Hand-over after the visit to the power-line and bridge inspection operator.

They need a four-rotor camera drone that folds for transport. They fly it from the roadside, repair it in their own workshop, and want to replace ageing machines at all depots. With their partner companies that makes 300 a year.

**What it must do**
- Their flight permits are written for the 680 mm class, measured diagonally between rotor centres, and for less than 4 kg at take-off.
- It carries 1.4 kg, battery included. They keep their present packs: 22.2 V, six cells, 10 Ah, XT90 plug, up to 60 mm wide, 65 mm high and 170 mm long.
- At full load it hovers for 20 minutes on one pack, and holds its place in a 10 m/s wind.
- It gives a steady colour and thermal picture, with the horizon level. The camera looks straight down, 20 degrees up, and 130 degrees to either side.
- Control and video run over their 2.4 GHz ground stations. Satellite position and heading must stay usable beside the aircraft's own motor currents.

**Transport and ground**
- One person sets it up and packs it without tools. Packed, without its battery, it goes into their case, 480 x 400 x 450 mm inside.
- They land on gravel tracks. The camera must stay 100 mm clear of the ground, wherever it points.

**Environment and upkeep**
- 0 to 35 °C, in dry weather. They don't fly in rain.
- Most damage comes from touching a structure. Whatever hits first must be replaceable in the workshop with hand tools, without soldering on the aircraft.

The layout, materials, suppliers and processes are ours to choose.

The designer's answer:

**What the numbers ask of four rotors**

I budget 2,440 g for the empty aircraft: 2,340 for its parts and 100 for leads and plugs. With 1.4 kg on board it takes off at 3.84 kg, or 38 N. Neighbouring rotors stand 680/√2 = 481 mm apart. I take a 388 mm propeller, which leaves 93 mm between tips. For wind and control I want well over twice the weight in thrust, so I ask for 24 N a rotor: 96 N in all, 2.5 times the weight.

A 400 KV outrunner on 22.2 V turns at 8,880 rpm unloaded and gives 0.024 N m/A. I estimate that hover needs 5,000 rpm and 6.9 A in the motor. That is 0.166 N m against 0.33 rated, and 0.166 x 524 rad/s = 87 W a rotor. Full throttle needs 17 A, or 0.41 N m. That is above the rating and below the 0.52 peak, so it is for moments only.

**Folding into the case**

Arms that fold sideways are the first idea. Each is 273 mm from pivot to tip, while neighbouring pivots are only 158 mm apart, so two arms on one side would have to pass at different heights. The camera already needs tall legs, and the room between them is empty. So the arms fold downwards like an umbrella, through 95 degrees, and their ends stop 53 mm above the ground. The aircraft can be folded where it stands.

The legs stay fixed. They splay 25 degrees to skids 396 mm apart. With its foam sleeves the packed aircraft is 416 mm wide, 346 long over the skid caps, and 391 high with the mast laid forward.

**The hinge**

Thrust of 24 N at 233 mm puts 5.6 N m on the pivot. I let it press the socket's tail on a solid ledge 12 mm behind the pivot: about 470 N there and 245 N on each side of the pivot. The latch therefore never carries thrust. It is a sprung cross bar that only stops droop, with a red knob at either end, drawn back 5 mm by hand.

One long pivot pin would block the leads. I use a stub pin in each cheek instead, and the leads cross the middle in a braided sleeve, through a round-mouthed nylon bush. Fork and socket are milled from 6061-T6 and anodised. A folded arm comes to rest on a polyurethane bumper. If it is let fall, I estimate 1.9 kN there, which has to be tried.

**Soft arms on purpose**

The tube is 20 mm outside and 18 inside. At the socket's mouth the bending is 24 N x 195 mm = 4.7 N m, or 17 MPa on 270 mm³. Phenolic bears about 80, so in flight strength leaves the material open, and vibration decides. A falling arm's stop bends the tube harder; that sum is still to be done. With about 280 g at the tip, carbon or aluminium at 60 to 70 GPa puts the arm's first bending near 80 Hz, which is hover speed. Phenolic laminate at about 7 GPa puts it near 26 Hz, and the rotors pass that once while they spin up. It also insulates, and it doesn't shield antennas.

The price is 3 mm of bend at full thrust and a slow arm mode that the flight controller's gains must respect. This is the design's biggest open question. If the shake test goes against me, carbon is the way out, but its arm tube needs another section, because this one would resonate at hover.

The frame's plates and walls are routed from the same laminate. The bottom plate is 3 mm, because legs and load hang from it; the top plate is 1.5. They stand 37 mm apart, with tabbed walls between them. Tubes are sawn and drilled in a jig. Set screws and moulded pegs enter the holes, so motors and skids line up without gauging.

**Rotors and blades**

Each motor sits on a 2 mm plate, clamped over the tube by four moulded halves. The speed controller is tied under the lower plate. The red base and bell are turned and milled aluminium. The shaft is hardened 420 steel, ground to slide through both 684 bearings, so a wave washer can preload them and the bell pulls off once its clip is out.

The blades fold. Each pulls about 670 N at 8,000 rpm (14 g at 68 mm), so the screw alone shouldn't be the hinge. An 8 mm stainless bush, let into yoke and strap, takes the pull in double shear. A lighter blade, with an eye 16 mm wide and 5.5 thick on a 6 mm bush, would pull 610 N and see 42 MPa at the edge of its hole. That is close to what filled nylon bears without end, and a blade that tears off can hit someone. So the eye is 22 mm wide and 9.5 thick. With hole and width a third larger, I estimate 42 x 670/610 x 6/8 x 5.5/9.5 = 20 MPa. So thick an eye can hide voids: the first mouldings are sawn through there, and the blades need a long spin test before any aircraft is released for flight. The blades are PA6-GF30. At 1,200 a year of each hand, moulding pays and gives the twisted section in one shot. The 4,800 clamp halves are moulded in the same material.

**Camera and load**

The battery lies on a tray 82 mm below the body, on four turned posts. The clear width is 67 mm. Above a 3 mm non-slip pad and under the screw heads, 76 mm of height is left. Two straps hold the pack; pad and straps come with the pack, not with the aircraft.

The gimbal hangs under the tray on four silicone dampers. Three direct-drive motors turn it: pan through ±150 degrees, roll ±40, tilt from 90 down to 25 up. Gears would add play to the picture. A 60 g head that sits 5 mm off its axis asks 3 mN m; pan and roll give 20, tilt 10. Leads run through hollow shafts, and dowels in arc grooves stop pan and roll before they wind up. Pan arm and yoke are milled aluminium. The camera's shells are moulded PC-ABS, because their saddles clamp the axles within hundredths.

**Currents, leads and compass**

Full throttle draws 4 x 17 = 68 A. The XT90 inlet bears 90 A for a short time, and the board's screw terminals 85 A continuously. The motors' brief peak of 88 A is above the terminals' continuous rating and close to the inlet's limit. So the controllers must still be set to 21 A each, 84 in all, and the inlet's heating worked out. Every arm plugs into the power board. The motor lines have no fuses; the controllers limit their current.

The satellite receiver and compass stand on a mast, about 110 mm above the lid and away from those currents. The mast is held up by a hand-turned collar. Its 4 mm phenolic rod sees 64 MPa from a 5 N push and is the mast's weakest piece. About 6 N brings it to 80, and a hand gives more, so the rod must be made thicker before release. A small fan cools the radio's 5 W, at an estimated 25 K over the air outside.

**Order of assembly, and repair**

Posts, power board and hinges go on the bottom plate, then legs, arms, deck and electronics, walls, gimbal, the lid with the mast, and last the propellers. To change an arm, the workshop takes off the lid's 16 screws, unplugs the arm's leads, and loosens two pinch and two set screws. A blade takes two screws, because one strap holds both blades.

**Check against the brief**

- 680 mm class: met, 680.
- Below 4 kg at take-off with 1.4 kg: not shown yet. The budget says 3.84 kg, with thicker skids and mast rod to come. The first aircraft must be weighed.
- Their packs: met, 67 x 76 mm clear for 60 x 65. A 170 mm pack stands 8 mm over each end of the tray.
- 20 minutes: to be tested. 80 % of 222 Wh is 178 Wh. About 350 W at the shafts, with losses and electronics, makes 435 W, or 24 minutes.
- 10 m/s wind: to be tested. With 0.06 m² of drag area it is 3.6 N, a lean of 5.5 degrees.
- Camera angles: missed. The travel is there, 90 down, 25 up, 150 to each side, but a fixed leg crosses the picture near 110 degrees. I ask the operator whether turning the aircraft a little is good enough there; if not, the legs must swing out of view, which costs weight. Their hinges, locks and drive would still have to be worked out, and the model doesn't have them. Picture steadiness is to be tested.
- 100 mm under the camera: met, at least 114 at any angle.
- Case and tool-free folding: met, 416 x 346 x 391 mm in 480 x 400 x 450.
- 2.4 GHz link, position and heading: to be tested in flight.
- Gravel: missed as drawn, and to be tested. The full weight on one skid gives 17 MPa in its leg, and a 3 g arrival 52. With a 1 mm wall that arrival would make 86, and a phenolic tube bears little more than 80. A leg that snaps tips the aircraft over with its rotors turning, so the legs have a 2 mm wall, which costs about 35 g. The skid tube is weaker: that arrival on one end, 113 N x 62.5 mm on 58 mm³, makes 122 MPa. It needs a larger section.
- 0 to 35 °C, dry: to be tested. Nothing is sealed, so a shower ends the flight.
- Workshop repair without soldering: met. A blade hits first, and takes two screws; arms and legs unscrew, and the arms' leads unplug.
- 300 a year: not shown. The processes suit the number, but machine and assembly hours have to be worked out. Cost: not costed.

design.py (build123d, millimetres) builds the pieces and their assembly, and ends with product, the parts list, where each made piece names the folder of its shop programs. Its other words: bodies: what moves as one, the first standing still; joins: how the copies of a body hold; joints: a tree, each at 0 in the pose drawn; after: joints that move first; holds_by: the pair that keeps a setting, or hand, or load; stops: copies that meet at the end of a range; springs: their two ends; cables: drawn only; order: each copy with the way it comes from, and how far; show: about six seconds of the product at work; comes_out: pulls right out; in_place: wound, tied or threaded where it sits; carries: the load of its use; yearly: how many are made in a year; spec: the ratings, loads, sizes and flows of such a product; drives: what moves each axis; tools: tool points with their payload; balances: it walks, flies, swims or balances. Part 1 of 4:

FILE: design.py
import math

from build123d import *


LAMINATE = "phenolic laminate"
FILLED = "PA6-GF30"
PITCH = {1.6: 0.35, 2: 0.4, 2.5: 0.45, 3: 0.5, 4: 0.7}
TAPPED = {"fork": 6, "latch bar": 4.5, "bracket": 6, "post": 8, "side cap": 4, "channel cover": 2.8, "pan cover": 4.5}  # depths of the blind threads
CLEAR = {1.6: 1.8, 2: 2.2, 2.5: 2.7, 3: 3.2}

# Body
DIAGONAL = 680
BODY_Z = 310  # underside of the bottom plate
PLATE, CORNER = 150, 93  # across the flats; centre to each cut corner
BOTTOM_T, BAY, TOP_T, WALL_T = 3, 37, 1.5, 1.5
FLOOR_Z = BODY_Z + BOTTOM_T
LID_Z = FLOOR_Z + BAY
ROOF_Z = LID_Z + TOP_T
WALL_AT, WALL_L = 74, 106.6  # centre to a wall's outer face
TAB_AT, TAB_W, SLOT_W, SLOT_L = 18.5, 9, 1.7, 10.6
AZIMUTHS = (-45, 45, 135, 225)  # front right, rear right, rear left, front left
ROOF_PATTERN, ROOF_PATTERN_X = 30.5, -54  # spare 30.5 mm board pattern
ROOF_SPARE = (38.5, -6)
ROOF_CABLE, GROMMET_D, GROMMET_BORE = (58, 4), 10, 7  # behind the mast; the leads' plugs pass the hole, and the grommet stretches over them
BUTTON_X, BUTTON_PANEL, INLET_PITCH, INLET_PINS, INLET_DEPTH = 29.5, 2, 32, 11, 21  # arming button and XT90 inlet in the rear wall
GROMMET_AT, FLOOR_LIPS, ROOF_LIPS = (34, -41), (13, 1.5), (14, 2)  # the floor's grommet; the grommets' lips, across and thick

# Arm fold; the fork's sizes count from the pivot
PIVOT_R, PIVOT_Z, PIVOT_D = 112, 327, 4.5
JOURNAL_D, JOURNAL_L, PIVOT_SPIGOT = 6, 3.3, 2.8  # a stub pin in each cheek leaves the pivot's middle free for the leads
RISE, FOLD = 5, 95
FORK_W, FORK_GAP, FORK_WELL = 27, 21, 17
FORK_BACK, FORK_FACE = -49, CORNER - PIVOT_R
FORK_LOW, FORK_HIGH = FLOOR_Z - PIVOT_Z, LID_Z - PIVOT_Z
FORK_SCREWS = [(x, y) for x in (-44.5, -23.5) for y in (-11, 11)]
CHEEK_LOW, CHEEK_HOLES, CHEEK_HOLE_D = -4.5, [(-8.5, 0), (0, 9)], 2.2
LEDGE_X, LEDGE_Z, SILL_X = -11, -1, -21  # the ledge takes the tail under thrust
# The folded arm lies with its flat heel on a bumper, on a buttress under the ledge. An arm that is let fall, 0.7 J, swings 3 degrees into it with 1.9 kN, and meets no metal
BUTTRESS_W, HEEL_W, BUMPER_T, BUMPER_H = 11, 10, 2, 9
BRIDGE_X, BRIDGE_Z = (-37, -26), (3.5, 12)  # seats the latch spring
LATCH_X, LATCH_Z, LATCH_D, LATCH_TRAVEL = -13.5, 7.5, 4, 5  # a sprung bar over the socket's tail
LATCH_L, LATCH_NECK, LATCH_GROOVE = 27.4, 3, 4.2
SPRING_D, SPRING_WIRE, SPRING_FITTED, SPRING_FREE = 4, 0.5, 19.5, 25
SPRING_SEAT = LATCH_X - LATCH_NECK / 2 - SPRING_FITTED
KNOB_L, KNOB_FLOOR, KNOB_WELL = 9.5, 4.5, 5
WASHER_T = 0.5

# Arm; sizes along the tube from the pivot
TUBE_D, TUBE_WALL, TUBE_L, TUBE_UP, TUBE_FROM = 20, 1, 250, 2, 12  # all tubes are bought ground outside, +0 -0.1
SLEEVE_D, SLEEVE_END, COLLAR_D, COLLAR_X = 24, 38, 25, (7.5, 10)
BUTTRESS_X = TUBE_UP - COLLAR_D / 2 - BUMPER_T
TAIL_W, TAIL_X, CABLE_BORE = 19.8, -15.5, 14
LINER_T, LINER_L, SLOT_END = 0.8, 8, 4.5  # the tail is open below as far as the bush, whose round mouth stands out of the metal
SHOULDER_X = TUBE_FROM - LINER_T
LUG_W, LUG_LOW, PINCH_Z, PINCH_X = 9, -18, -15, (26.5, 34)
LOCATE_X, LOCATE_D, PEG_D = 21.5, 2.6, 2.5  # set screws in sockets and brackets, and pegs in clamps and tees, enter the tubes' cross holes and clock them
SLIT, SAW_D = 1, 32
SOCKET_SAW = (22, -25)  # where the slitting saw stops
CLAMP_H, CLAMP_W, CLAMP_T, CLAMP_GAP, CLAMP_DRAFT = 14, 34, 7, 0.3, 0.5
CAGE_T, CAGE_X, CAGE_Y, CAGE_W, CAGE_NOSE = 2, 25.5, 14, 35, 40.5
CAGE_BOLTS = [(x, y) for x in (-CAGE_X, CAGE_X) for y in (-CAGE_Y, CAGE_Y)]
CAGE_H, CAGE_BACK = CLAMP_H + CAGE_T, -CAGE_X - 4.5
PHASE_LEAD, EDGING_L, EDGING_T, EDGING_LEGS = 1.8, 21, 0.8, (8, 0.8)  # silicone edging keeps the phase leads off both plates
ESC_W, ESC_H, ESC_X, TIE_X, TIE_W, TIE_T = 22, 9, (-16, 39), 7, 2.5, 1

# Motor; heights from its mounting face
WAVE_H, WAVE_FREE = 0.6, 0.9  # the wave washers in motors and hubs, fitted and free
MOTOR_D, RING_BORE, RING_Z, MOTOR_H = 48.5, 46, (6, 21.5), 29
MOTOR_AT = (DIAGONAL / 2 - PIVOT_R + (TUBE_UP + CAGE_H + MOTOR_H) * math.sin(math.radians(RISE))) / math.cos(math.radians(RISE))
ARM_HOLES = [(LOCATE_X - TUBE_FROM, 90), *[(MOTOR_AT - TUBE_FROM + x, 0) for x in (-CAGE_X, CAGE_X)]]  # along the tube, and round it
MOTOR_SCREWS = [(12.5 * math.cos(math.radians(a)), 12.5 * math.sin(math.radians(a))) for a in range(45, 360, 90)]  # four M3 on the usual 25 circle
BASE_H, POST_D, BASE_VENT_R, BASE_VENT_W, LEAD_NOTCH = 5.3, 13, 18.8, 4.2, 8
STATOR_D, STACK, STACK_Z, SLOTS, POLES, AIR_GAP = 43, 10, 8.5, 18, 24, 0.25  # slots and poles
BELL_UNDER, BELL_SPIGOT, SPOKES = 23.5, 19.5, 6
SHAFT_D, SHAFT_Z, CLIP_GROOVE, CLIP_W = 4, (-2.4, 32), 3.2, 0.65
SHAFT_SEAT, SHAFT_HEAD, SHAFT_HEAD_Z = 4.5, 6, 28  # the head stops the press, and carries the thrust
BEARING_D, BEARING_W, BEARING_WELL, SHIM_T = 9, 4, 7.8, 0.5  # 684 ZZ
BEARING_SEAT = BEARING_D - 0.01  # N7
SHAFT_JOURNAL = SHAFT_D - 0.01  # f6: it slides through both inner rings, so that the wave washer can preload them, and the bell pulls off once its clip is out
POST_TOP = BELL_UNDER - WAVE_H - SHIM_T
HUB_SCREWS = [(-6, 0), (6, 0)]  # the usual propeller face: two M3, 12 apart, round a 4 pilot

# Propeller
ROTOR_ANGLES = (92, 91, 89, 78)
BLADE_AT, YOKE_W, YOKE_H, YOKE_END, YOKE_PAD = 25, 13, 7, 5, 9
ROOT_T, ROOT_W, ROOT_BACK, ROOT_L, ROOT_PAD, STRAP_T, STRAP_BOSS = 9.5, 22, 12, 12, 14, 2.5, 1.5
ROOT_ROOM, HUB_SEAT, HUB_HEAD, BLADE_FOLD = ROOT_T + 2 * WASHER_T + WAVE_H, 5, 6, (-118, 149)  # a blade swings back to the yoke one way, and to the other blade's eye the other way
# A blade pulls 670 N at full throttle, 20 MPa at its eye. Its screw is drawn up to 1 N m on a steel bush that is let into yoke and strap; a wave washer gives its friction, 0.03 N m
BUSH_D, BUSH_BORE, BUSH_SEAT = 8, 3.1, 0.8
BUSH_L = ROOT_ROOM + 2 * BUSH_SEAT
# From the pivot outward: x, leading edge y, trailing edge y, leading edge z, trailing edge z, thickness, thickness at the edges
# The root's full thickness runs on into the aerofoil. The inner blade lies a little above the eye, so that its pull balances its lift there, and the eye isn't bent.
BLADE_FLARE = [(4, 10.8, -10.8, 0, 0, 9.4, 9.4), (8.5, 10.9, -10.8, 0.1, -0.4, 8.1, 7.3), (12.5, 12, -11.6, 1.2, -2.2, 6.3, 3.9), (16.5, 13.5, -13.4, 3.2, -5, 4.8, 1.6), (21, 14, -16, 4.6, -6.4, 3.9, 0.6)]
PAD_RISES = (4, 4.6, 4.4, 3.95, 3.6)  # the root pad over the chord, at each of these
BLADE_SPAN = [BLADE_FLARE[-1], (58, 12.3, -13.6, 3.8, -2.7, 2.7, 0.7), (95, 10.2, -11, 2.5, -1.2, 2, 0.7), (132, 8, -8.4, 1.1, -1.1, 1.6, 0.8), (169, 5.7, -5.7, -0.2, -1.4, 1.2, 0.8)]

# Landing gear
SKID_X, SKID_Z, SKID_D, SKID_L, SPLAY = 198, 10, 10, 340, 25
LEG_D, LEG_WALL, LEG_L, LEG_FROM = 16, 2, 315, 9  # a 3 g arrival on one skid makes 52 MPa
LEG_REACH = (BODY_Z - SKID_Z) / math.cos(math.radians(SPLAY))
BRACKET_X = SKID_X - LEG_REACH * math.sin(math.radians(SPLAY))
BRACKET_D, BRACKET_L, BRACKET_W, BRACKET_WING, BRACKET_LUG = 22, 30, 32, 12.5, -17
BRACKET_FLOOR, BRACKET_WELL = LEG_FROM + LEG_L - LEG_REACH, 12
BRACKET_SCREWS = [(x, y) for x in (-3.5, 7) for y in (-12.3, 12.3)]
BRACKET_PINCH_X, BRACKET_PINCH_Z, BRACKET_SAW = -14, (-26.5, -19), (-23, -20)
TEE_L, TEE_H, TEE_WALL, TEE_WEB, TEE_BOSS, TEE_SCREW = 44, 27, 2, 3, 5, (13.4, 8)
LEG_PEG, LEG_LOCATE = 20, -19  # the tee's pegs over the skid, and the bracket's set screw
LEG_HOLES, SKID_HOLES = [(LEG_PEG - LEG_FROM, 0), (LEG_REACH + LEG_LOCATE - LEG_FROM, 90)], [(SKID_L / 2, 0)]
FOAM_D, FOAM_L, FOAM_FROM, FOAM_RINGS = 20, 95, 37, 6
CAP_D, CAP_L, CAP_END, STRETCH_BORE = 12.5, 20, 3, SKID_D - 0.3

# Tray and gimbal mount
TRAY_W, TRAY_L, TRAY_T, POST_L = 82, 154, 2, 82
TRAY_Z = BODY_Z - POST_L - TRAY_T
POSTS = [(x, y) for x in (-36.5, 36.5) for y in (-69.5, 69.5)]
TRAY_HOLES = [(0, 68.5), (0, -60.5), *[(side * x, y) for side in (-1, 1) for x, y in ((12.5, 68.5), (21, 67), (17.5, 61), (12.5, 56), (12.5, -56))]]
TRAY_ARROW = (8.5, 38, 46.5)  # chevron slot: half its width, its ends, its tip
GIMBAL_Y, GIMBAL_Z = -50, 148.5
HANGER_L, MOUNT_T, DAMPER_GAP, DAMPER_NECK = 18, 1.5, 9, 6
HANGERS = [(x, y) for x in (-11.5, 11.5) for y in (-18, 18)]
DAMPERS = [(x, y) for x in (-23, 23) for y in (-16, 16)]
DRIVER_WELL, DRIVER_PLUG_H = 5.5, 4.3  # the leads go down through the board's middle
DRIVER_PLUGS = {"supply": (20.5, 0), "pan": (0, -7.2), "roll": (13.5, 0), "tilt": (-13.5, 0), "camera": (-20.5, 0)}
MOUNT_Z = TRAY_Z - HANGER_L - MOUNT_T
FLOAT_Z = MOUNT_Z - DAMPER_GAP - MOUNT_T
DRIVER_T, DRIVER_LIFT, DRIVER_HOLES = 1.2, 2.5, [(x, y) for x in (-12.5, 12.5) for y in (-11, 11)]
DRIVER_QUARTER = [(24, 8.5, 1), (16, 8.5, 1), (16, 14.5, 2), (8.5, 14.5, 1.5), (8.5, 21, 1.5)]  # cut back from the dampers and from the standoffs' screws

# Gimbal; sizes from where its axes cross
DRIVE_D, DRIVE_L, DRIVE_FACE, DRIVE_BORE, DRIVE_ROOM = 20, 9.5, 3, 5, 20.6  # pan and roll motors
LEAD_AT, LEAD_HOLE = (0, 7), 3.2  # their own leads leave the stators' backs
MOTOR_LEAD, CAMERA_LEAD = 1.8, 1.6  # six cores of 30 AWG, five of 32 AWG
STATOR_SCREWS = [(7 * math.cos(math.radians(a)), 7 * math.sin(math.radians(a))) for a in (30, 150, 270)]
ROTOR_SCREWS = [(6 * math.cos(math.radians(a)), 6 * math.sin(math.radians(a))) for a in (30, 150, 270)]
TILT_SCREWS = [(5 * math.cos(math.radians(a)), 5 * math.sin(math.radians(a))) for a in (0, 120, 240)]
HOUSING_D, HOUSING_WALL, RUN_GAP = 26, 2.5, 0.5
PAN_Y = 14  # the pan axis goes through the centre of mass of all that it carries
PAN_RANGE, ROLL_RANGE, PAN_STOP_R, ROLL_STOP_R = 150, 40, 11.2, 12  # a dowel in an arc groove stops each before the leads wind up
STOP_D, STOP_L, STOP_SEAT, STOP_GROOVE = 1.5, 4, 2.2, (2, 1.6)
PAN_TOP, PAN_T = FLOAT_Z - GIMBAL_Z - HOUSING_WALL - DRIVE_L, 5
ROLL_Y, ROLL_D, ROLL_IN, ROLL_OUT, ROLL_TOP, ROLL_SWEEP = 33, 25, 20.3, 29.5, 7, 25.3
STOP_PINS = [Pos(0, PAN_Y + PAN_STOP_R, PAN_TOP), Pos(0, ROLL_Y + RUN_GAP, ROLL_STOP_R) * Rot(90, 0, 0)]
PAN_BACK, PAN_WIRE_Z, COVER_T = ROLL_Y + DRIVE_L + HOUSING_WALL, 25, 0.76
WIRE_WAY, WIRE_BEND, HEAD_ROOM, PAN_RECESS, DUCT_H, DUCT_WALL = 6, 6.5, 4.2, 2, 5.8, 0.8
DUCT_SCREWS, DUCT_EAR, DUCT_EAR_T = [(-7, 14), (7, 14)], 5.5, 1.2  # the duct's cover has screws of its own, and goes on when the leads are threaded
LEAD_BUSH_L = (5, 1)  # nylon bushes line the holes that the twisting leads pass
CHANNEL_WALL, CHANNEL_DEPTH, CHANNEL_SCREWS = 1.4, 17.5, [(-23, 5), (23, 5)]
SIDE_BORE, SIDE_CAP_T, SIDE_SPIGOT, CAP_DISH = 17.6, 2.5, 1.2, (15, 1)
CAP_SCREWS = [(10.3 * math.cos(math.radians(a)), 10.3 * math.sin(math.radians(a))) for a in (-100, 0, 100)]  # unevenly spaced, so that a cap goes on one way only
IDLER_X = 25.2  # outer face of the idler bearing
KEEPER_D, KEEPER_AT, KEEPER_GAP = 4, 3.5, 0.3  # a post in the idler cap stands over the axle's head, across from the lead
TILT_NOTCH_W, TILT_NOTCH_R, TILT_NOTCH_H = 3.6, 11.7, 2.2  # in the barrel's mouth, under the cap: the tilt motor's lead passes it
TILT_D, TILT_L, TILT_SHAFT, TILT_FLAT, TILT_HEAD = 17, 8, 5, 2, (3.3, 1.7)
AXLE_D = SHAFT_D - 0.02  # a sliding fit: the axle goes by hand through its bearing into the camera's slack saddles, which then clamp it
AXLE_END, AXLE_BORE, AXLE_HEAD, AXLE_LINER = 15.5, 2.5, 0.5, 2.1  # the camera's lead twists in a nylon liner
CAMERA_R, CAMERA_W, SHELL, SEAM = 24, 39, 1.5, 0.4
SADDLE_NIP, POST_GAP = 0.03, 0.8  # the halves meet only through their saddles, which are tight on the axles: the seam stays open, and the back's posts stand off the board
FACE_Y, FACE_W, FACE_H, FACE_R, BEZEL_W, BEZEL_T = -19.5, 33, 40, 8.5, 1.6, 1.9
WINDOWS = [(9, 17, 11), (-9.5, 14, 7)]  # height, glass, aperture
CORE_Y, CORE_T, CORE_HEAD_Y = -2, 1.6, 4.6
CORE_SCREWS = [(x, z) for x in (-11.5, 11.5) for z in (-7, 7)]  # a pair across each axle
MODULE_SCREWS = [(-10, -13.2), (10, 13.2)]  # hold the board, with its inertial sensor, to the front half alone
CORE_FAN, CORE_FAN_Y, VENT_W, VENT_L, VENTS = 15, (16, 19.5), 2, 11, (-16.5, -13, -3.5, 0, 3.5, 13, 16.5)  # the fan draws through the middle three; 2 W at 30 K

# Mast and antennas
MAST_AT, FOOT_T, FOOT_REACH, FOOT_PITCH, FOOT_SPARE = (56.5, -24), 2.5, 21, 18, 25
BOSS_D, BOSS_H, MAST_PIVOT, PIN_D, PIN_L = 12.5, 17.5, 12.5, 2, 12  # inside the collar
SWIVEL_D, SWIVEL_L, SWIVEL_THREAD, SWIVEL_PITCH = 7, 18.5, 4.5, 1  # M7
NUT_D, NUT_L, NUT_SKIRT, NUT_TURNS = 15, 28, 16, 18
ROD_D, ROD_L, MAST_TIES = 4, 92.5, (51, 73.5)
ROD_FOOT, ROD_FLAT, ROD_FLAT_L = 2.5, 1.4, 6.2  # the hinge pin passes through the rod, and a flat gives the compass its heading
PUCK_D, PUCK_LOW, PUCK_HIGH, PUCK_STEM, PUCK_SCREW_R = 53, 6.5, 8.5, 14.5, 18
PUCK_SOCKET, PUCK_SOCKET_R, PUCK_SOCKET_AT = (10.8, 4.3, 4.1), 12, 35  # JST GH, six ways, open to the underside
PUCK_AT = ROD_L - ROD_FOOT + PUCK_LOW + 2
GNSS_D, GNSS_Z, GNSS_T, PUCK_HEAD_Z = 44, -2, 1.2, -3.7
ELBOW_X, ELBOW_Z, WHIP_L, WHIP_DROP = 105.5, 341, 96, 44

# Electronics in the body
STACK_HOLES = [(x, y) for x in (-27, 27) for y in (-22.5, 22.5)]  # a key reaches the deck's screws beside the autopilot
POWER_SIZE, POWER_T, POWER_LIFT, DECK_LIFT, DECK_T, PAD_T = (84, 62), 1.6, 3, 10, 1.5, 3
POWER_Z = FLOOR_Z + POWER_LIFT
TERMINALS, TERMINAL_W, TERMINAL_H = [(-7, 24.5), (7, 24.5)], 10, 7  # plus and minus: M4 blocks on the power board, open from above
TERMINAL_PITCH, TERMINAL_PIN, TERMINAL_HOLE = 4.435, 1.1, 1.85  # the nine-pin pattern of a REDCUBE THR terminal
TERMINAL_Z = POWER_Z + POWER_T + TERMINAL_H
EYE_D, EYE_T, EYE_BARREL, EYE_L, EYE_WASHER_T, BATTERY_LEAD = 9, 1, 5.5, 15, 1, 4  # the ring lugs on the inlet's 10 AWG pair
INLET_Z = TERMINAL_Z + EYE_BARREL / 2  # in line with the lugs
PLUG_X, ARM_PLUG_Y, ARM_PLUG_PITCH, ARM_PLUG_H, PLUG_H = 37, 19, 5, 18, 8  # all sockets face up, on the board's wings beside the deck; the arms' are XT30
POWER_PLUGS = {"autopilot": (-PLUG_X, 4), "fan": (-PLUG_X, -8), "gimbal": (PLUG_X, -5), "radio": (PLUG_X, 7)}
DECK_Z = POWER_Z + POWER_T + DECK_LIFT
DECK_SIZE, DECK_NOTCH = (62, 60), (32, 15)
PILOT_SIZE, PILOT_Y, PILOT_Z = (38, 55, 14), -9, DECK_Z + DECK_T + PAD_T  # a compact autopilot with all its sockets in its sides; it floats 3.9 under the lid, and nothing lies on it
PILOT_LEVEL = PILOT_Z + PILOT_SIZE[2] / 2
PADS = [(x, PILOT_Y + y) for x in (-11, 11) for y in (-13.5, 13.5)]
FAN_W, FAN_T, FAN_PITCH, FAN_BORE, FAN_HUB = 25, 10, 20, 22.6, 14  # blows outside air up into the radio's fins, 5 W at 25 K; it leaves by the floor's vents and the open corners
RADIO_SIZE, RADIO_Y, RADIO_FINS, BUZZER_AT = (48, 26, 10), -57, 5, (-24, 42)
RADIO_Z = FLOOR_Z + FAN_T + RADIO_FINS
# The side that a socket looks to, in degrees from +x; its place along that side, anticlockwise; its width
PILOT_SOCKETS = {"front right": (0, -20, 5), "receiver": (0, 10, 9), "rear right": (0, 21.5, 5), "arming": (90, -12, 5), "buzzer": (90, 12, 5),
                 "rear left": (180, -21.5, 5), "supply": (180, 11, 9), "front left": (180, 20, 5), "radio": (270, -6, 9)}
RADIO_SOCKETS = [(6, -6, 8), (-6, -6, 8), (17, -6, 7), (-18, 6, 4.2), (18, 6, 4.2)]  # supply, flight controller, gimbal, two antennas

UP = (Align.CENTER, Align.CENTER, Align.MIN)
DOWN = (Align.CENTER, Align.CENTER, Align.MAX)


def turn(point, angle):
    c, s = math.cos(math.radians(angle)), math.sin(math.radians(angle))
    return (point[0] * c - point[1] * s, point[0] * s + point[1] * c, *point[2:])


def outline(*corners):
    """A polygon; a corner's third number is its radius."""
    points, ends, edges = [Vector(c[0], c[1]) for c in corners], [], []
    for corner, before, p, after in zip(corners, points[-1:] + points, points, points[1:] + points[:1]):
        back, on, r = (before - p).normalized(), (after - p).normalized(), corner[2] if len(corner) > 2 else 0
        half = math.radians(back.get_angle(on)) / 2
        ends.append((p + back * (r / math.tan(half)), p + on * (r / math.tan(half))))
        if r:
            edges.append(Edge.make_three_point_arc(ends[-1][0], p + (back + on).normalized() * (r / math.sin(half) - r), ends[-1][1]))
    edges += [Edge.make_line(a[1], b[0]) for a, b in zip(ends, ends[1:] + ends[:1])]
    face = Face(Wire(edges))
    return face if face.normal_at().Z > 0 else -face


def spun(*corners):
    """A half section, in radius and height, ready to revolve about Z."""
    return Plane.XZ * outline(*corners)


def quartered(*corners):
    """An outline that is symmetric both ways, from its first quarter, anticlockwise."""
    half = [*corners, *[(-x, y, r) for x, y, r in corners[::-1]]]
    return outline(*half, *[(-x, -y, r) for x, y, r in half])


def drilled(d, depth):
    """A drill's hole below the origin, with its point."""
    with BuildPart() as hole:
        revolve(spun((0, 0), (d / 2, 0), (d / 2, -depth), (0, -depth - 0.3 * d)), Axis.Z)
    return hole.part


def tapped(d, depth):
    """A blind thread below the origin, drilled three pitches deeper."""
    with BuildPart() as hole:
        add(drilled(d - PITCH[d], depth + 3 * PITCH[d]))
        Cylinder(d / 2, depth, align=DOWN)
    return hole.part


# ---------------------------------------------------------------- body
def centre_plate():
    """What both centre plates share: outline, ears with slots for the walls' tabs, and the forks' screw holes."""
    half = PLATE / 2
    end = CORNER * math.sqrt(2) - half
    ears = [(half + out, y + along, 2) for y in (-TAB_AT, TAB_AT) for out, along in ((0, -8.5), (1.2, -6), (1.2, 6), (0, 8.5))]
    with BuildSketch() as sketch:
        add(outline(*[turn(c, a) for a in range(0, 360, 90) for c in [(half, -end, 3), *ears, (half, end, 3)]]))
        with PolarLocations(0, 4), Locations(*[(WALL_AT - WALL_T / 2, y) for y in (-TAB_AT, TAB_AT)]):
            SlotOverall(SLOT_L, SLOT_W, rotation=90, mode=Mode.SUBTRACT)
        with Locations(*[turn((PIVOT_R + x, y), a) for a in AZIMUTHS for x, y in FORK_SCREWS]):
            Circle(CLEAR[2.5] / 2, mode=Mode.SUBTRACT)
    return sketch.sketch


def make_top_plate():
    with BuildPart() as plate:
        with BuildSketch():
            add(centre_plate())
            with Locations((ROOF_PATTERN_X, 0)), GridLocations(ROOF_PATTERN, ROOF_PATTERN, 2, 2):
                Circle(CLEAR[2.5] / 2, mode=Mode.SUBTRACT)
            with Locations(MAST_AT), GridLocations(FOOT_PITCH, FOOT_PITCH, 2, 2):
                Circle(CLEAR[2.5] / 2, mode=Mode.SUBTRACT)
            with Locations(ROOF_SPARE):
                Circle(CLEAR[3] / 2, mode=Mode.SUBTRACT)
            with Locations(ROOF_CABLE):
                Circle(GROMMET_D / 2, mode=Mode.SUBTRACT)
            with Locations((0, -20)):
                Circle(2.5, mode=Mode.SUBTRACT)
                SlotOverall(17, SLOT_W, mode=Mode.SUBTRACT)
            with Locations((0, -11)):
                SlotOverall(9, SLOT_W, mode=Mode.SUBTRACT)
            with Locations((0, 62)):
                RectangleRounded(12, 4.5, 1, mode=Mode.SUBTRACT)
            with Locations((-32.5, 0)):
                RectangleRounded(6.5, 10, 1, mode=Mode.SUBTRACT)
        extrude(amount=TOP_T)
    return plate.part


def make_bottom_plate():
    with BuildPart() as plate:
        with BuildSketch():
            add(centre_plate())
            with Locations(*POSTS, *STACK_HOLES, *[turn((BRACKET_X + x, y), a) for a in (0, 180) for x, y in BRACKET_SCREWS]):
                Circle(CLEAR[3] / 2, mode=Mode.SUBTRACT)
            with Locations(GROMMET_AT):
                Circle(GROMMET_D / 2, mode=Mode.SUBTRACT)
            with GridLocations(13, 0, 3, 1):  # vents under the power board
                SlotOverall(32, 7, rotation=90, mode=Mode.SUBTRACT)
            with Locations((0, RADIO_Y)):  # the fan's intake, too narrow for a finger
                for a in range(0, 360, 90):
                    SlotArc(Edge.make_circle((FAN_BORE + FAN_HUB) / 4, start_angle=a - 24, end_angle=a + 24), (FAN_BORE - FAN_HUB) / 2, mode=Mode.SUBTRACT)
                with GridLocations(FAN_PITCH, FAN_PITCH, 2, 2):
                    Circle(CLEAR[2.5] / 2, mode=Mode.SUBTRACT)
        extrude(amount=BOTTOM_T)
    return plate.part


def wall_blank():
    """A wall with its four tabs, seen from outside and notched for the latch knobs."""
    half, notch = WALL_L / 2, PIVOT_Z + LATCH_Z - FLOOR_Z - 1.5
    tabs = [(x + side * TAB_W / 2, step) for x in (-TAB_AT, TAB_AT) for side, step in ((-1, 0), (-1, 1), (1, 1), (1, 0))]
    with BuildSketch() as sketch:
        add(outline((-half, 0), *[(x, -step * BOTTOM_T) for x, step in tabs], (half, 0), (half, BAY), *[(-x, BAY + step * TOP_T) for x, step in tabs], (-half, BAY)))
        with Locations(*[(x + side * (TAB_W / 2 + 0.6), y) for x in (-TAB_AT, TAB_AT) for side in (-1, 1) for y in (0.55, BAY - 0.55)]):
            Circle(1, mode=Mode.SUBTRACT)  # corner reliefs
        with Locations((-half, notch), (half, notch)):
            RectangleRounded(8, 14, 1, mode=Mode.SUBTRACT)
    return sketch.sketch


def make_front_wall():
    with BuildPart() as wall:
        extrude(wall_blank(), amount=WALL_T)
    return wall.part


def make_rear_wall():
    with BuildPart() as wall:
        with BuildSketch():
            add(wall_blank())
            with Locations((-BUTTON_X, BAY / 2)):
                Circle(6.1, mode=Mode.SUBTRACT)
            with Locations((0, INLET_Z - FLOOR_Z)):
                RectangleRounded(23, 12, 1, mode=Mode.SUBTRACT)
                with GridLocations(INLET_PITCH, 0, 2, 1):
                    Circle(CLEAR[3] / 2, mode=Mode.SUBTRACT)
        extrude(amount=WALL_T)
    return wall.part


def make_side_wall():
    with BuildPart() as wall:
        with BuildSketch():
            add(wall_blank())
            with Locations((0, ELBOW_Z - FLOOR_Z)):
                Circle(3.25, mode=Mode.SUBTRACT)  # SMA bulkhead, 1/4-36
        extrude(amount=WALL_T)
    return wall.part


def make_deck():
    with BuildPart() as deck:  # carries the flight controller over the power board
        with BuildSketch():
            (x, y), notch = (v / 2 for v in DECK_SIZE), DECK_NOTCH[0] / 2
            half = [(x, -y, 4), (x, y, 4), (notch, y, 2), (notch, y - DECK_NOTCH[1], 3)]
            add(outline(*half, *[(-u, v, r) for u, v, r in half[::-1]]))
            with Locations((0, PILOT_Y)):
                RectangleRounded(44, 11, 4, mode=Mode.SUBTRACT)
            with Locations(*STACK_HOLES):
                Circle(CLEAR[3] / 2, mode=Mode.SUBTRACT)
        extrude(amount=DECK_T)
    return deck.part


def make_power_board():
    with BuildPart() as board:
        with BuildSketch():
            RectangleRounded(*POWER_SIZE, 3)
            with Locations(*STACK_HOLES):
                Circle(CLEAR[3] / 2, mode=Mode.SUBTRACT)
            with Locations(*TERMINALS), GridLocations(TERMINAL_PITCH, TERMINAL_PITCH, 3, 3):
                Circle(TERMINAL_HOLE / 2, mode=Mode.SUBTRACT)
        extrude(amount=POWER_T)
    return board.part


# ---------------------------------------------------------------- arm fold
def make_fork():
    back, face, waist = FORK_BACK, FORK_FACE, (-40.5, -27.5)
    with BuildPart() as fork:
        with BuildSketch(Plane.XZ):
            add(outline((back, FORK_LOW), (waist[0], FORK_LOW), (waist[0], -1, 3.5), (waist[1], -1, 3.5), (waist[1], FORK_LOW), (face, FORK_LOW),
                        (face, CHEEK_LOW, 3.5), (7.4, CHEEK_LOW, 5.5), (5.7, 15.3, 3), (face, 13.1, 5), (face, FORK_HIGH),
                        (waist[1], FORK_HIGH), (waist[1], BRIDGE_Z[1], 3.5), (waist[0], BRIDGE_Z[1], 3.5), (waist[0], FORK_HIGH), (back, FORK_HIGH)))
            Circle(PIVOT_D / 2, mode=Mode.SUBTRACT)
            with Locations((LATCH_X - LATCH_TRAVEL / 2, LATCH_Z)):
                SlotCenterToCenter(LATCH_TRAVEL, LATCH_D + 0.1, mode=Mode.SUBTRACT)
        extrude(amount=FORK_W / 2, both=True)
        with Locations((face, 0, FORK_LOW)):  # the buttress that stops the folded arm
            Box(BUTTRESS_X - face, BUTTRESS_W, CHEEK_LOW - FORK_LOW, align=(Align.MIN, Align.CENTER, Align.MIN))
        with BuildSketch(Plane.XY.offset(LEDGE_Z)):  # room for the tail
            with Locations((BRIDGE_X[1] + 10, 0)):
                RectangleRounded(20, FORK_WELL, 2.5)
            with Locations((face + 16, 0)):
                RectangleRounded(32, FORK_GAP, 2.5)
        extrude(amount=30, mode=Mode.SUBTRACT)
        with BuildSketch():  # through, in front of the ledge and behind the bridge
            with Locations((LEDGE_X + 15, 0)):
                RectangleRounded(30, FORK_GAP, 2.5)
            with Locations((BRIDGE_X[0] - 10, 0)):
                RectangleRounded(20, FORK_WELL, 2.5)
        extrude(amount=30, both=True, mode=Mode.SUBTRACT)
        with BuildSketch(Plane.XY.offset(BRIDGE_Z[1])):
            with Locations((face - 15, 0)):
                Rectangle(30, FORK_WELL)
        extrude(amount=15, mode=Mode.SUBTRACT)
        with BuildSketch(Plane.XY.offset(BRIDGE_Z[0])):  # the cables pass under the bridge
            with Locations((SILL_X - 20, 0)):
                RectangleRounded(40, FORK_WELL, 2.5)
        extrude(amount=-20, mode=Mode.SUBTRACT)
        with BuildSketch(Plane.XZ):
            with Locations(*CHEEK_HOLES):
                Circle(CHEEK_HOLE_D / 2)
        extrude(amount=FORK_W / 2, both=True, mode=Mode.SUBTRACT)
        with BuildSketch(Plane.YZ.offset(SPRING_SEAT)):
            with Locations((0, LATCH_Z)):
                Circle(SPRING_D / 2 + 0.1)
        extrude(amount=12, mode=Mode.SUBTRACT)
        with Locations(*[Pos(x, y, FORK_HIGH) for x, y in FORK_SCREWS], *[Pos(x, y, FORK_LOW) * Rot(180, 0, 0) for x, y in FORK_SCREWS]):
            add(tapped(2.5, TAPPED["fork"]), mode=Mode.SUBTRACT)
    return fork.part


def pinch_section(d, reach):
    """A sleeve with its pinch lug toward -x."""
    with BuildSketch() as section:
        Circle(d / 2)
        Rectangle(reach, LUG_W, align=(Align.MAX, Align.CENTER))
        fillet(section.vertices().filter_by(lambda v: -d / 2 < v.X < 0), 2.5)
    return section.sketch


def make_fold_bumper():
    with BuildPart() as bumper:
        Box(BUMPER_T, HEEL_W, BUMPER_H, align=(Align.MIN, Align.CENTER, Align.MIN))
    return bumper.part


def heel_section():
    """The collar's circle, drawn out along two tangents to a flat underneath."""
    r = COLLAR_D / 2
    x, y = turn((0, -r), 2 * math.degrees(math.atan(HEEL_W / COLLAR_D)))
    with BuildSketch() as section:
        with BuildLine():
            Polyline((-x, y), (-HEEL_W / 2, -r), (HEEL_W / 2, -r), (x, y))
            ThreePointArc((x, y), (0, r), (-x, y))
        make_face()
    return section.sketch


def make_socket():
    land = LATCH_Z - LATCH_D / 2 - 0.05
    tail = [(8, 16), (1, 12.4), (-7, land, 3.5), (TAIL_X, land), (TAIL_X, LEDGE_Z + 3), (TAIL_X + 2, LEDGE_Z), (-8.5, LEDGE_Z, 3.5), (3.6, -11), (11, -11)]
    with BuildPart() as socket:
        with BuildSketch(Plane.YZ.offset(TAIL_X - 1)):
            add(heel_section())
        extrude(amount=COLLAR_X[1] - TAIL_X + 1)
        with BuildSketch(Plane.XZ):  # the tail lies level in the fork when the arm is raised
            with Locations((0, -TUBE_UP)):
                add(outline(*[turn(c, -RISE) for c in tail]))
        extrude(amount=TAIL_W / 2, both=True, mode=Mode.INTERSECT)
        with BuildSketch(Plane.YZ.offset(COLLAR_X[0])):
            add(heel_section())
        extrude(amount=COLLAR_X[1] - COLLAR_X[0])
        with BuildPart():  # the sleeve, with its lug cut back toward the collar
            with BuildSketch(Plane.YZ.offset(COLLAR_X[1])):
                add(pinch_section(SLEEVE_D, 20), rotation=90)
            extrude(amount=SLEEVE_END - COLLAR_X[1])
            with BuildSketch(Plane.XZ):
                add(outline((0, 20), (0, -COLLAR_D / 2), (17.5, -COLLAR_D / 2, 3.5), (23, LUG_LOW, 2), (SLEEVE_END, LUG_LOW, 2), (SLEEVE_END, 20)))
            extrude(amount=SLEEVE_D, both=True, mode=Mode.INTERSECT)
        revolve(outline((TAIL_X - 2, 0), (TAIL_X - 2, CABLE_BORE / 2), (SHOULDER_X, CABLE_BORE / 2), (SHOULDER_X, TUBE_D / 2), (SLEEVE_END - 0.4, TUBE_D / 2),
                        (SLEEVE_END, TUBE_D / 2 + 0.4), (SLEEVE_END, 0)), Axis.X, mode=Mode.SUBTRACT)
        with BuildSketch(Plane.YZ.offset(SLOT_END)):  # no edge of the tail swings into the leads
            Rectangle(CABLE_BORE, COLLAR_D, align=(Align.CENTER, Align.MAX))
        extrude(amount=TAIL_X - SLOT_END - 1, mode=Mode.SUBTRACT)
        with BuildSketch(Plane.XZ):
            with Locations((0, -TUBE_UP)):
                Circle(JOURNAL_D / 2)
            with Locations((LOCATE_X, 0)):
                Circle(2.5 / 2)
            with Locations(*[(x, PINCH_Z) for x in PINCH_X]):
                Circle(2.5 / 2)
        extrude(amount=SLEEVE_D / 2, both=True, mode=Mode.SUBTRACT)
        with BuildSketch(Plane.XZ):
            with Locations(*[(x, PINCH_Z) for x in PINCH_X]):
                Circle(CLEAR[2.5] / 2)
        extrude(amount=LUG_W / 2, mode=Mode.SUBTRACT)
        with BuildSketch(Plane.XZ):
            with Locations((SOCKET_SAW[0] + 20, SOCKET_SAW[1])):
                SlotCenterToCenter(40, SAW_D)
        extrude(amount=SLIT / 2, both=True, mode=Mode.SUBTRACT)
    return socket.part


def make_socket_bush():
    r, flange, bore = CABLE_BORE / 2 - 0.05, TUBE_D / 2 - 0.2, 6
    with BuildPart() as bush:  # the folded arm's leads bend over its mouth; the tube's end traps its flange
        revolve(spun((bore, LINER_T), (flange, LINER_T), (flange, 0), (r, 0), (r, -LINER_L, 0.2), (bore, -LINER_L, 0.7)), Axis.Z)
    return bush.part


def make_pivot_pin():
    journal, spigot = JOURNAL_D / 2 - 0.02, PIVOT_D / 2 + 0.02
    with BuildPart() as pin:  # goes in from inside the socket; its screw draws the spigot into the cheek, up to the shoulder
        revolve(spun((3 / 2, -JOURNAL_L), (journal - 0.3, -JOURNAL_L), (journal, 0.3 - JOURNAL_L), (journal, 0), (spigot, 0), (spigot, PIVOT_SPIGOT - 0.3), (spigot - 0.3, PIVOT_SPIGOT), (3 / 2, PIVOT_SPIGOT)), Axis.Z)
    return pin.part


def make_latch_bar():
    r, half, groove = LATCH_D / 2, LATCH_L / 2, LATCH_GROOVE / 2
    with BuildPart() as bar:
        revolve(spun((0, -half), (r - 0.2, -half), (r, 0.2 - half), (r, -groove), (LATCH_NECK / 2, -groove), (LATCH_NECK / 2, groove), (r, groove), (r, half - 0.2), (r - 0.2, half), (0, half)), Axis.Z)
        with Locations(Pos(0, 0, half), Pos(0, 0, -half) * Rot(180, 0, 0)):
            add(tapped(2.5, TAPPED["latch bar"]), mode=Mode.SUBTRACT)
    return bar.part


def make_latch_knob():
    with BuildPart() as knob:
        revolve(spun((CLEAR[2.5] / 2, 0), (3.7, 0), (4, 0.3), (4, 3), (3.6, 4.5), (3.6, KNOB_L - 0.3), (3.3, KNOB_L), (KNOB_WELL / 2, KNOB_L), (KNOB_WELL / 2, KNOB_FLOOR), (CLEAR[2.5] / 2, KNOB_FLOOR)), Axis.Z)
    return knob.part


def make_ring(outside, bore, length):
    """Tubes, washers, spacers and the latch spring's room."""
    with BuildPart() as ring:
        with BuildSketch():
            Circle(outside / 2)
            Circle(bore / 2, mode=Mode.SUBTRACT)
        extrude(amount=length)
    return ring.part


def make_latch_spring():
    return make_ring(SPRING_D, SPRING_D - 2 * SPRING_WIRE, SPRING_FITTED)


def make_wave_washer(outside, bore, t):
    with BuildPart() as wave:  # one of three waves, as it sits
        for a in range(0, 61, 10):
            with BuildSketch(Plane.XZ.rotated((0, 0, a))), Locations((bore / 2, (WAVE_H - t) * math.sin(math.radians(1.5 * a)) ** 2)):
                Rectangle((outside - bore) / 2, t, align=Align.MIN)
        loft()
        mirror(about=Plane.XZ)
    with BuildPart() as washer:
        with PolarLocations(0, 3):
            add(wave.part)
    return washer.part


def drilled_tube(d, length, holes, wall=TUBE_WALL):
    with BuildPart() as tube:
        add(make_ring(d, d - 2 * wall, length))
        with Locations(*[Pos(0, 0, z) * Rot(0, 0, a) * Rot(0, 90, 0) for z, a in holes]):
            Cylinder(LOCATE_D / 2, d + 1, mode=Mode.SUBTRACT)
    return tube.part


def make_arm_tube():
    return drilled_tube(TUBE_D, TUBE_L, ARM_HOLES)


# ---------------------------------------------------------------- motor cage
def peg(seat, wall=TUBE_WALL):
    """Hangs from the crown of a tube's seat, through the tube's wall."""
    with BuildPart() as pin:
        revolve(spun((0, seat / 2 + 0.5), (PEG_D / 2, seat / 2 + 0.5), (PEG_D / 2, seat / 2 - wall + 0.1), (PEG_D / 2 - 0.3, seat / 2 - wall - 0.2), (0, seat / 2 - wall - 0.2)), Axis.Z)
    return pin.part


def make_clamp_half():
    with BuildPart() as clamp:
        with BuildSketch(Plane.XY.offset(CLAMP_H)):
            RectangleRounded(CLAMP_T, CLAMP_W, 1.5)
        extrude(amount=CLAMP_GAP - CLAMP_H, taper=CLAMP_DRAFT)
        Cylinder(TUBE_D / 2, CLAMP_T, rotation=(0, 90, 0), mode=Mode.SUBTRACT)
        add(peg(TUBE_D))
        with BuildSketch(Plane.XY.offset(CLAMP_H)):  # cored out under the plate
            with GridLocations(0, 17.4, 1, 2):
                RectangleRounded(3.4, 4.4, 1)
        extrude(amount=-4.2, taper=2, mode=Mode.SUBTRACT)
        with Locations((0, -CAGE_Y), (0, CAGE_Y)):
            Cone(CLEAR[2.5] / 2 + 0.15, CLEAR[2.5] / 2, CLAMP_H, align=UP, mode=Mode.SUBTRACT)
    return clamp.part


def cage_blank():
    """What both cage plates share: the guard loop at the outer end, and the clamps' bolt holes."""
    half, back, bar = CAGE_W / 2, CAGE_BACK, 2.8
    with BuildSketch() as sketch:
        add(outline((back, -half, 3), (CAGE_NOSE - 4.5, -half, 2.5), (CAGE_NOSE, -6, 12), (CAGE_NOSE, 6, 12), (CAGE_NOSE - 4.5, half, 2.5), (back, half, 3)))
        add(outline((-back, bar - half, 1.6), (CAGE_NOSE - 6.3, bar - half, 1.6), (CAGE_NOSE - bar, -5.5, 9), (CAGE_NOSE - bar, 5.5, 9), (CAGE_NOSE - 6.3, half - bar, 1.6), (-back, half - bar, 1.6)), mode=Mode.SUBTRACT)
        with Locations(*CAGE_BOLTS):
            Circle(CLEAR[2.5] / 2, mode=Mode.SUBTRACT)
    return sketch.sketch


def make_motor_plate():
    with BuildPart() as plate:
        with BuildSketch() as plan:
            add(cage_blank())
            Circle(23)
            fillet(plan.vertices().filter_by(lambda v: abs(math.hypot(v.X, v.Y) - 23) < 0.01 and abs(abs(v.Y) - CAGE_W / 2) < 0.01), 6)
            Circle(5, mode=Mode.SUBTRACT)
            with Locations(*MOTOR_SCREWS):
                Circle(CLEAR[3] / 2, mode=Mode.SUBTRACT)
        extrude(amount=CAGE_T)
    return plate.part


def make_controller_plate():
    with BuildPart() as plate:
        with BuildSketch():
            add(cage_blank())
            with GridLocations(2 * TIE_X, ESC_W + 2, 2, 2):
                SlotOverall(TIE_W + 3, 2.2, mode=Mode.SUBTRACT)
            with GridLocations(0, 11, 1, 2):
                SlotOverall(38, 6, mode=Mode.SUBTRACT)
        extrude(amount=CAGE_T)
    return plate.part


def make_plate_edging():
    (over, under), t = EDGING_LEGS, EDGING_T
    with BuildPart() as edging:  # hooks round a cage plate's inner edge; its long leg is stuck to the outer face
        with BuildSketch(Plane.XZ):
            add(outline((over, 0), (over, t), (-t, t, t), (-t, -CAGE_T - t, t), (under, -CAGE_T - t), (under, -CAGE_T), (0, -CAGE_T), (0, 0)))
        extrude(amount=EDGING_L / 2, both=True)
    return edging.part


def make_speed_controller():
    with BuildPart() as unit:  # sleeved board: heat sink in the inner half, capacitors at the outer end
        with BuildSketch(Plane.XZ):
            add(outline((ESC_X[0], 0), (ESC_X[0], -6, 2), (-12, -ESC_H, 2), (12, -ESC_H, 2), (17, -5.5, 2), (27, -5.5, 2), (31, -7.5, 2), (ESC_X[1], -8, 1), (ESC_X[1], -2, 1), (30, 0)))
        extrude(amount=ESC_W / 2, both=True)
    return unit.part


def make_controller_tie():
    w, top = ESC_W + 2 * TIE_T, CAGE_T + TIE_T
    with BuildPart() as tie:
        with BuildSketch(Plane.YZ):
            with Locations((0, (CAGE_T - ESC_H) / 2)):
                RectangleRounded(w, top + ESC_H + TIE_T, TIE_T)
                Rectangle(ESC_W, CAGE_T + ESC_H, mode=Mode.SUBTRACT)
        extrude(amount=TIE_W / 2, both=True)
        with Locations((0, ESC_W / 2 - 1.5, -ESC_H)):
            Box(4.7, 5, 3.6, align=DOWN)
        fillet(tie.faces().sort_by(Axis.Z)[0].edges(), 0.8)
    return tie.part


# ---------------------------------------------------------------- motor
def make_motor_base():
    seat, post = BEARING_SEAT / 2, POST_D / 2 - 0.02
    with BuildPart() as base:
        revolve(spun((seat, BEARING_W), (seat, 0.3), (seat + 0.3, 0), (17, 0), (MOTOR_D / 2 - 0.25, 2.5), (MOTOR_D / 2 - 0.25, BASE_H), (7.5, BASE_H), (7.5, STACK_Z), (post, STACK_Z),
                     (post, POST_TOP - 0.5), (post - 0.5, POST_TOP), (seat + 0.3, POST_TOP), (seat, POST_TOP - 0.3), (seat, POST_TOP - BEARING_W), (BEARING_WELL / 2, POST_TOP - BEARING_W), (BEARING_WELL / 2, BEARING_W)), Axis.Z)
        with BuildSketch():  # cooling slots and the notch for the leads
            for a in (0, 72, 128, 232, 288):
                SlotArc(Edge.make_circle(BASE_VENT_R, start_angle=a - 14, end_angle=a + 14), BASE_VENT_W)
            with Locations((-MOTOR_D / 2, 0)):
                RectangleRounded(18, LEAD_NOTCH, 2)
            with Locations(*MOTOR_SCREWS):
                Circle(3 / 2)
        extrude(amount=BASE_H, mode=Mode.SUBTRACT)
    return base.part

def make_motor_bell():
    rim, spigot = MOTOR_D / 2, RING_BORE / 2 - 0.02  # the flux ring is bonded on with epoxy
    seat, head = SHAFT_SEAT / 2 - 0.015, SHAFT_HEAD / 2 + 0.175
    with BuildPart() as bell:
        revolve(spun((seat, BELL_UNDER), (17, BELL_UNDER), (21.5, 21.8), (21.5, BELL_SPIGOT), (spigot - 0.3, BELL_SPIGOT), (spigot, BELL_SPIGOT + 0.5), (spigot, RING_Z[1]), (rim, RING_Z[1]),
                     (rim, BELL_UNDER - 0.3), (rim - 1.2, BELL_UNDER + 0.3), (9, MOTOR_H), (head, MOTOR_H), (head, SHAFT_HEAD_Z), (seat, SHAFT_HEAD_Z)), Axis.Z)
        with BuildSketch(Plane.XY.offset(RING_Z[1])):  # vents between the spokes
            with PolarLocations(0, SPOKES, start_angle=30):
                add(outline((10.5, -3, 1.7), (20.2, -7.6, 1.7), (21.6, 0, 15), (20.2, 7.6, 1.7), (10.5, 3, 1.7)))
            with Locations(*HUB_SCREWS):
                Circle(3 / 2)
        extrude(amount=10, mode=Mode.SUBTRACT)
    return bell.part


def make_flux_ring():
    r, bore, length = MOTOR_D / 2, RING_BORE / 2, RING_Z[1] - RING_Z[0]
    with BuildPart() as ring:
        revolve(spun((bore, 0), (r, 0), (r, length), (bore + 0.2, length), (bore, length - 0.3)), Axis.Z)
    return ring.part


def make_motor_shaft():
    r, pilot, seat, head, (low, high) = SHAFT_JOURNAL / 2, SHAFT_D / 2, SHAFT_SEAT / 2, SHAFT_HEAD / 2, SHAFT_Z
    with BuildPart() as shaft:  # groove for a DIN 6799 3.2 clip; the wave washer under the bell takes up +-0.2 and preloads the bearings
        revolve(spun((0, low), (r - 0.3, low), (r, low + 0.3), (r, -SHIM_T - CLIP_W), (CLIP_GROOVE / 2, -SHIM_T - CLIP_W), (CLIP_GROOVE / 2, -SHIM_T), (r, -SHIM_T), (r, BELL_UNDER + 0.3), (seat, BELL_UNDER + 0.8),
                     (seat, SHAFT_HEAD_Z), (head, SHAFT_HEAD_Z), (head, MOTOR_H - 0.1), (pilot, MOTOR_H - 0.1), (pilot, high - 0.4), (pilot - 0.4, high), (0, high)), Axis.Z)
    return shaft.part


def stator_teeth():
    with BuildSketch() as teeth:
        Circle(11)
        with PolarLocations(15.5, SLOTS):
            Rectangle(10, 2.2)
        with PolarLocations(STATOR_D / 2 - 0.4, SLOTS):
            Rectangle(1.8, 5.8)
        Circle(STATOR_D / 2, mode=Mode.INTERSECT)
        Circle(POST_D / 2, mode=Mode.SUBTRACT)
    return teeth.sketch


def make_stator_stack():
    with BuildPart() as stack:
        extrude(stator_teeth(), amount=STACK)
    return stack.part


def make_stator_windings():
    with BuildPart() as coil:
        with BuildSketch(Plane.YZ.offset(13.2)):
            RectangleRounded(4.4, STACK + 3.6, 1.8)
        with BuildSketch(Plane.YZ.offset(20)):
            RectangleRounded(6.2, STACK + 4.6, 2.6)
        loft()
        with Locations((16, 0, 0)):
            Box(10, 2.2, STACK, mode=Mode.SUBTRACT)
    with BuildPart() as windings:
        with Locations((0, 0, STACK / 2)), PolarLocations(0, SLOTS):
            add(coil.part)
        with Locations((0, 0, STACK + 0.2)):  # the links from coil to coil
            add(make_ring(27.4, 23, 1))
    return windings.part


def make_rotor_magnets():
    with BuildPart() as magnets:
        with BuildSketch():
            Circle(RING_BORE / 2 - 0.02)
            Circle(STATOR_D / 2 + AIR_GAP, mode=Mode.SUBTRACT)
            with PolarLocations(STATOR_D / 2 + AIR_GAP, POLES):
                Rectangle(1.8, 0.8, mode=Mode.SUBTRACT)
        extrude(amount=BELL_SPIGOT - STACK_Z)
    return magnets.part


# ---------------------------------------------------------------- propeller
def yoke_side():
    end, rise = BLADE_AT + YOKE_W / 2, YOKE_H - YOKE_END
    return outline((-YOKE_PAD, 0), (YOKE_PAD, 0), (20, rise, 4), (end, rise), (end, YOKE_H), (-end, YOKE_H), (-end, rise), (-20, rise, 4))


def make_yoke():
    with BuildPart() as yoke:
        with BuildSketch():
            SlotCenterToCenter(2 * BLADE_AT, YOKE_W)
            Circle(SHAFT_D / 2 + 0.015, mode=Mode.SUBTRACT)
            with Locations(*HUB_SCREWS):
                Circle(CLEAR[3] / 2, mode=Mode.SUBTRACT)
            with GridLocations(2 * BLADE_AT, 0, 2, 1):
                Circle(3 / 2, mode=Mode.SUBTRACT)
            with GridLocations(30, 0, 2, 1):
                SlotOverall(8, 5, mode=Mode.SUBTRACT)
        extrude(amount=YOKE_H)
        with BuildSketch(Plane.XZ):
            add(yoke_side())
        extrude(amount=YOKE_W, both=True, mode=Mode.INTERSECT)
        with Locations(*[(x, y, HUB_SEAT) for x, y in HUB_SCREWS]):
            Cylinder(HUB_HEAD / 2, YOKE_H - HUB_SEAT, align=UP, mode=Mode.SUBTRACT)
        with Locations((0, 0, YOKE_H)), GridLocations(2 * BLADE_AT, 0, 2, 1):
            Cylinder(BUSH_D / 2, BUSH_SEAT, align=DOWN, mode=Mode.SUBTRACT)
    return yoke.part


def make_strap():
    with BuildPart() as strap:
        with BuildSketch():
            SlotCenterToCenter(2 * BLADE_AT, YOKE_W)
            SlotOverall(24, 6, mode=Mode.SUBTRACT)
        extrude(amount=STRAP_T)
        with GridLocations(2 * BLADE_AT, 0, 2, 1):
            Cylinder(3.5, STRAP_T + STRAP_BOSS, align=UP)
            Cylinder(CLEAR[3] / 2, STRAP_T + STRAP_BOSS, align=UP, mode=Mode.SUBTRACT)
            Cylinder(BUSH_D / 2, BUSH_SEAT, align=UP, mode=Mode.SUBTRACT)
    return strap.part


def make_blade_bush():
    r, bore = BUSH_D / 2 - 0.02, BUSH_BORE / 2
    with BuildPart() as bush:
        revolve(spun((bore, 0), (r - 0.15, 0), (r, 0.15), (r, BUSH_L - 0.15), (r - 0.15, BUSH_L), (bore, BUSH_L)), Axis.Z)
    return bush.part


def aerofoil(row, hand):
    x, lead, trail, high, low, thick, edge = row
    shape = ((0, 0), (0.06, 0.5), (0.2, 0.92), (0.4, 1), (0.68, 0.64), (1, 0))
    skins = [[(x, hand * (lead + (trail - lead) * u), high + (low - high) * u + side * (edge / 2 + (thick - edge) * share * f)) for u, f in shape] for side, share in ((1, 0.75), (-1, 0.25))]
    return Face(Wire([*[Edge.make_spline(s, parameters=[u for u, _ in shape]) for s in skins], Edge.make_line(skins[0][0], skins[1][0]), Edge.make_line(skins[0][-1], skins[1][-1])]))


def chord_band(row, hand, reach, rise):
    """Across the blade: from its chord line, taken out to +-reach, so far up or down."""
    x, lead, trail, high, low = row[:5]
    chord = [Vector(x, hand * y, high + (low - high) * (y - lead) / (trail - lead)) for y in (-reach, reach)]
    return Face(Wire.make_polygon([*chord, *[p + (0, 0, rise) for p in chord[::-1]]]))


def make_blade(hand):
    with BuildPart() as pad:  # the root runs out over the blade's back as a round-ended pad
        loft([chord_band(row, hand, ROOT_PAD / 2 + 0.3, rise) for row, rise in zip(BLADE_FLARE, PAD_RISES)])
        with BuildSketch(), Locations((ROOT_L / 2, 0)):
            SlotCenterToCenter(ROOT_L, ROOT_PAD)
        extrude(amount=2 * ROOT_T, both=True, mode=Mode.INTERSECT)
    with BuildPart() as blade:
        loft([aerofoil(row, hand) for row in BLADE_FLARE])
        loft([aerofoil(row, hand) for row in BLADE_SPAN])
        add(pad.part)
        with BuildSketch():
            with Locations((ROOT_W / 2 - ROOT_BACK, 0)):  # the eye is deepest where the bush bears
                Circle(ROOT_W / 2)
                Rectangle(8, ROOT_W, align=(Align.MIN, Align.CENTER))
            Circle(BUSH_D / 2 + 0.05, mode=Mode.SUBTRACT)
        extrude(amount=ROOT_T / 2, both=True)
    return blade.part


def make_left_blade():
    return make_blade(1)  # turns anticlockwise, seen from above


def make_right_blade():
    return make_blade(-1)


# ---------------------------------------------------------------- landing gear
def make_leg_bracket():
    r = BRACKET_D / 2
    with BuildPart() as bracket:
        with BuildSketch(Plane.XY.offset(-BRACKET_L)):
            add(pinch_section(BRACKET_D, -BRACKET_LUG))
        extrude(amount=BRACKET_L - BRACKET_WING)
        with BuildSketch(Plane.XY.offset(-BRACKET_WING)):
            half = [(r + 0.5, BRACKET_W / 2, 3), (-9, BRACKET_W / 2, 4), (BRACKET_LUG, LUG_W / 2 + 1, 2)]
            add(outline(*half, *[(x, -y, corner) for x, y, corner in half[::-1]]))
        extrude(amount=BRACKET_WING + 10)
        split(bisect_by=Plane.XY.rotated((0, SPLAY, 0)), keep=Keep.BOTTOM)
        revolve(spun((0, -BRACKET_L), (LEG_D / 2 + 0.4, -BRACKET_L), (LEG_D / 2, 0.4 - BRACKET_L), (LEG_D / 2, BRACKET_FLOOR), (BRACKET_WELL / 2, BRACKET_FLOOR), (BRACKET_WELL / 2, 10), (0, 10)), Axis.Z, mode=Mode.SUBTRACT)
        with Locations(*[Rot(0, SPLAY, 0) * Pos(x, y) for x, y in BRACKET_SCREWS]):
            add(tapped(3, TAPPED["bracket"]), mode=Mode.SUBTRACT)
        for d, both in ((2.5, True), (CLEAR[2.5], False)):
            with BuildSketch(Plane.XZ):
                with Locations(*[(BRACKET_PINCH_X, z) for z in BRACKET_PINCH_Z]):
                    Circle(d / 2)
            extrude(amount=LUG_W / 2, both=both, mode=Mode.SUBTRACT)
        with BuildSketch(Plane.XZ), Locations((0, LEG_LOCATE)):
            Circle(2.5 / 2)
        extrude(amount=r, mode=Mode.SUBTRACT)
        with BuildSketch(Plane.XZ):
            with Locations((BRACKET_SAW[0], BRACKET_SAW[1] - 20)):
                SlotCenterToCenter(40, SAW_D, rotation=90)
        extrude(amount=SLIT / 2, both=True, mode=Mode.SUBTRACT)
    return bracket.part


def make_leg_tube():
    return drilled_tube(LEG_D, LEG_L, LEG_HOLES, LEG_WALL)


def make_skid_tube():
    return drilled_tube(SKID_D, SKID_L, SKID_HOLES)


def tee_bores(reach):
    """The tubes' seats in the tee, taken out to a reach, less their pegs."""
    with BuildPart() as bores:
        Cylinder(SKID_D / 2, 2 * reach, rotation=(0, 90, 0))
        revolve(outline((0, SKID_D / 2 + 1.6), (5, SKID_D / 2 + 1.7), (6, LEG_FROM - 0.1), (LEG_D / 2, LEG_FROM), (LEG_D / 2, reach), (0, reach)), Axis.Y)
        add(peg(SKID_D), mode=Mode.SUBTRACT)
        with Locations((0, LEG_PEG)):
            add(peg(LEG_D, LEG_WALL), mode=Mode.SUBTRACT)
    return bores.part


def make_tee_half():
    skid, leg, (x, y) = SKID_D / 2 + TEE_WALL, LEG_D / 2 + TEE_WALL, TEE_SCREW
    with BuildPart() as tee:  # skid along X, leg along Y
        Cylinder(skid, TEE_L + 2, rotation=(0, 90, 0))
        revolve(outline((0, 0), (skid - 0.5, 0), (leg, LEG_FROM + 2), (leg, TEE_H + 1), (0, TEE_H + 1)), Axis.Y)
        with BuildSketch():
            add(outline((-x - 6, 0), (x + 6, 0), (x + 3.6, y + 5, 3), (leg - 1, y + 11.5), (1 - leg, y + 11.5), (-x - 3.6, y + 5, 3)))
        extrude(amount=TEE_WEB)
        with Locations((-x, y), (x, y)):
            Cone(3.2, 3, TEE_BOSS, align=UP)
        with BuildSketch(Plane.XY.offset(CLAMP_GAP)):
            with Locations((0, TEE_H)):
                Rectangle(TEE_L, 40, align=(Align.CENTER, Align.MAX))
        extrude(amount=12, taper=1, mode=Mode.INTERSECT)
        add(tee_bores(TEE_H + 1), mode=Mode.SUBTRACT)
        with Locations((-x, y), (x, y)):
            Cone(CLEAR[2.5] / 2 + 0.05, CLEAR[2.5] / 2, TEE_BOSS, align=UP, mode=Mode.SUBTRACT)
    return tee.part


def make_skid_sleeve():
    step, r = FOAM_L / FOAM_RINGS, FOAM_D / 2
    grooves = [c for k in range(1, FOAM_RINGS) for c in ((r, k * step - 2.2, 1), (r - 2, k * step - 1.2), (r - 2, k * step + 1.2), (r, k * step + 2.2, 1))]
    with BuildPart() as sleeve:
        revolve(spun((STRETCH_BORE / 2, 0), (r, 0.3, 1.5), *grooves, (r, FOAM_L - 0.3, 1.5), (STRETCH_BORE / 2, FOAM_L)), Axis.Z)
    return sleeve.part


def make_skid_cap():
    with BuildPart() as cap:
        revolve(spun((0, 0), (STRETCH_BORE / 2, 0), (STRETCH_BORE / 2, CAP_END - CAP_L), (CAP_D / 2 + 0.1, CAP_END - CAP_L), (CAP_D / 2 - 0.1, CAP_END, 2), (0, CAP_END)), Axis.Z)
    return cap.part


# ---------------------------------------------------------------- tray and gimbal mount
def make_tray():
    with BuildPart() as tray:
        with BuildSketch():
            RectangleRounded(TRAY_W, TRAY_L, 4)
            with Locations(*POSTS, *TRAY_HOLES):
                Circle(CLEAR[3] / 2, mode=Mode.SUBTRACT)
            with Locations(*[(x, GIMBAL_Y + y) for x, y in HANGERS]):
                Circle(CLEAR[2] / 2, mode=Mode.SUBTRACT)
            with Locations((0, -4)):
                Circle(2.75, mode=Mode.SUBTRACT)
            half, end, tip = TRAY_ARROW
            for side in (-1, 1):
                SlotCenterPoint((side * half / 2, (end + tip) / 2), (0, tip), SLOT_W, mode=Mode.SUBTRACT)
        extrude(amount=TRAY_T)
    return tray.part
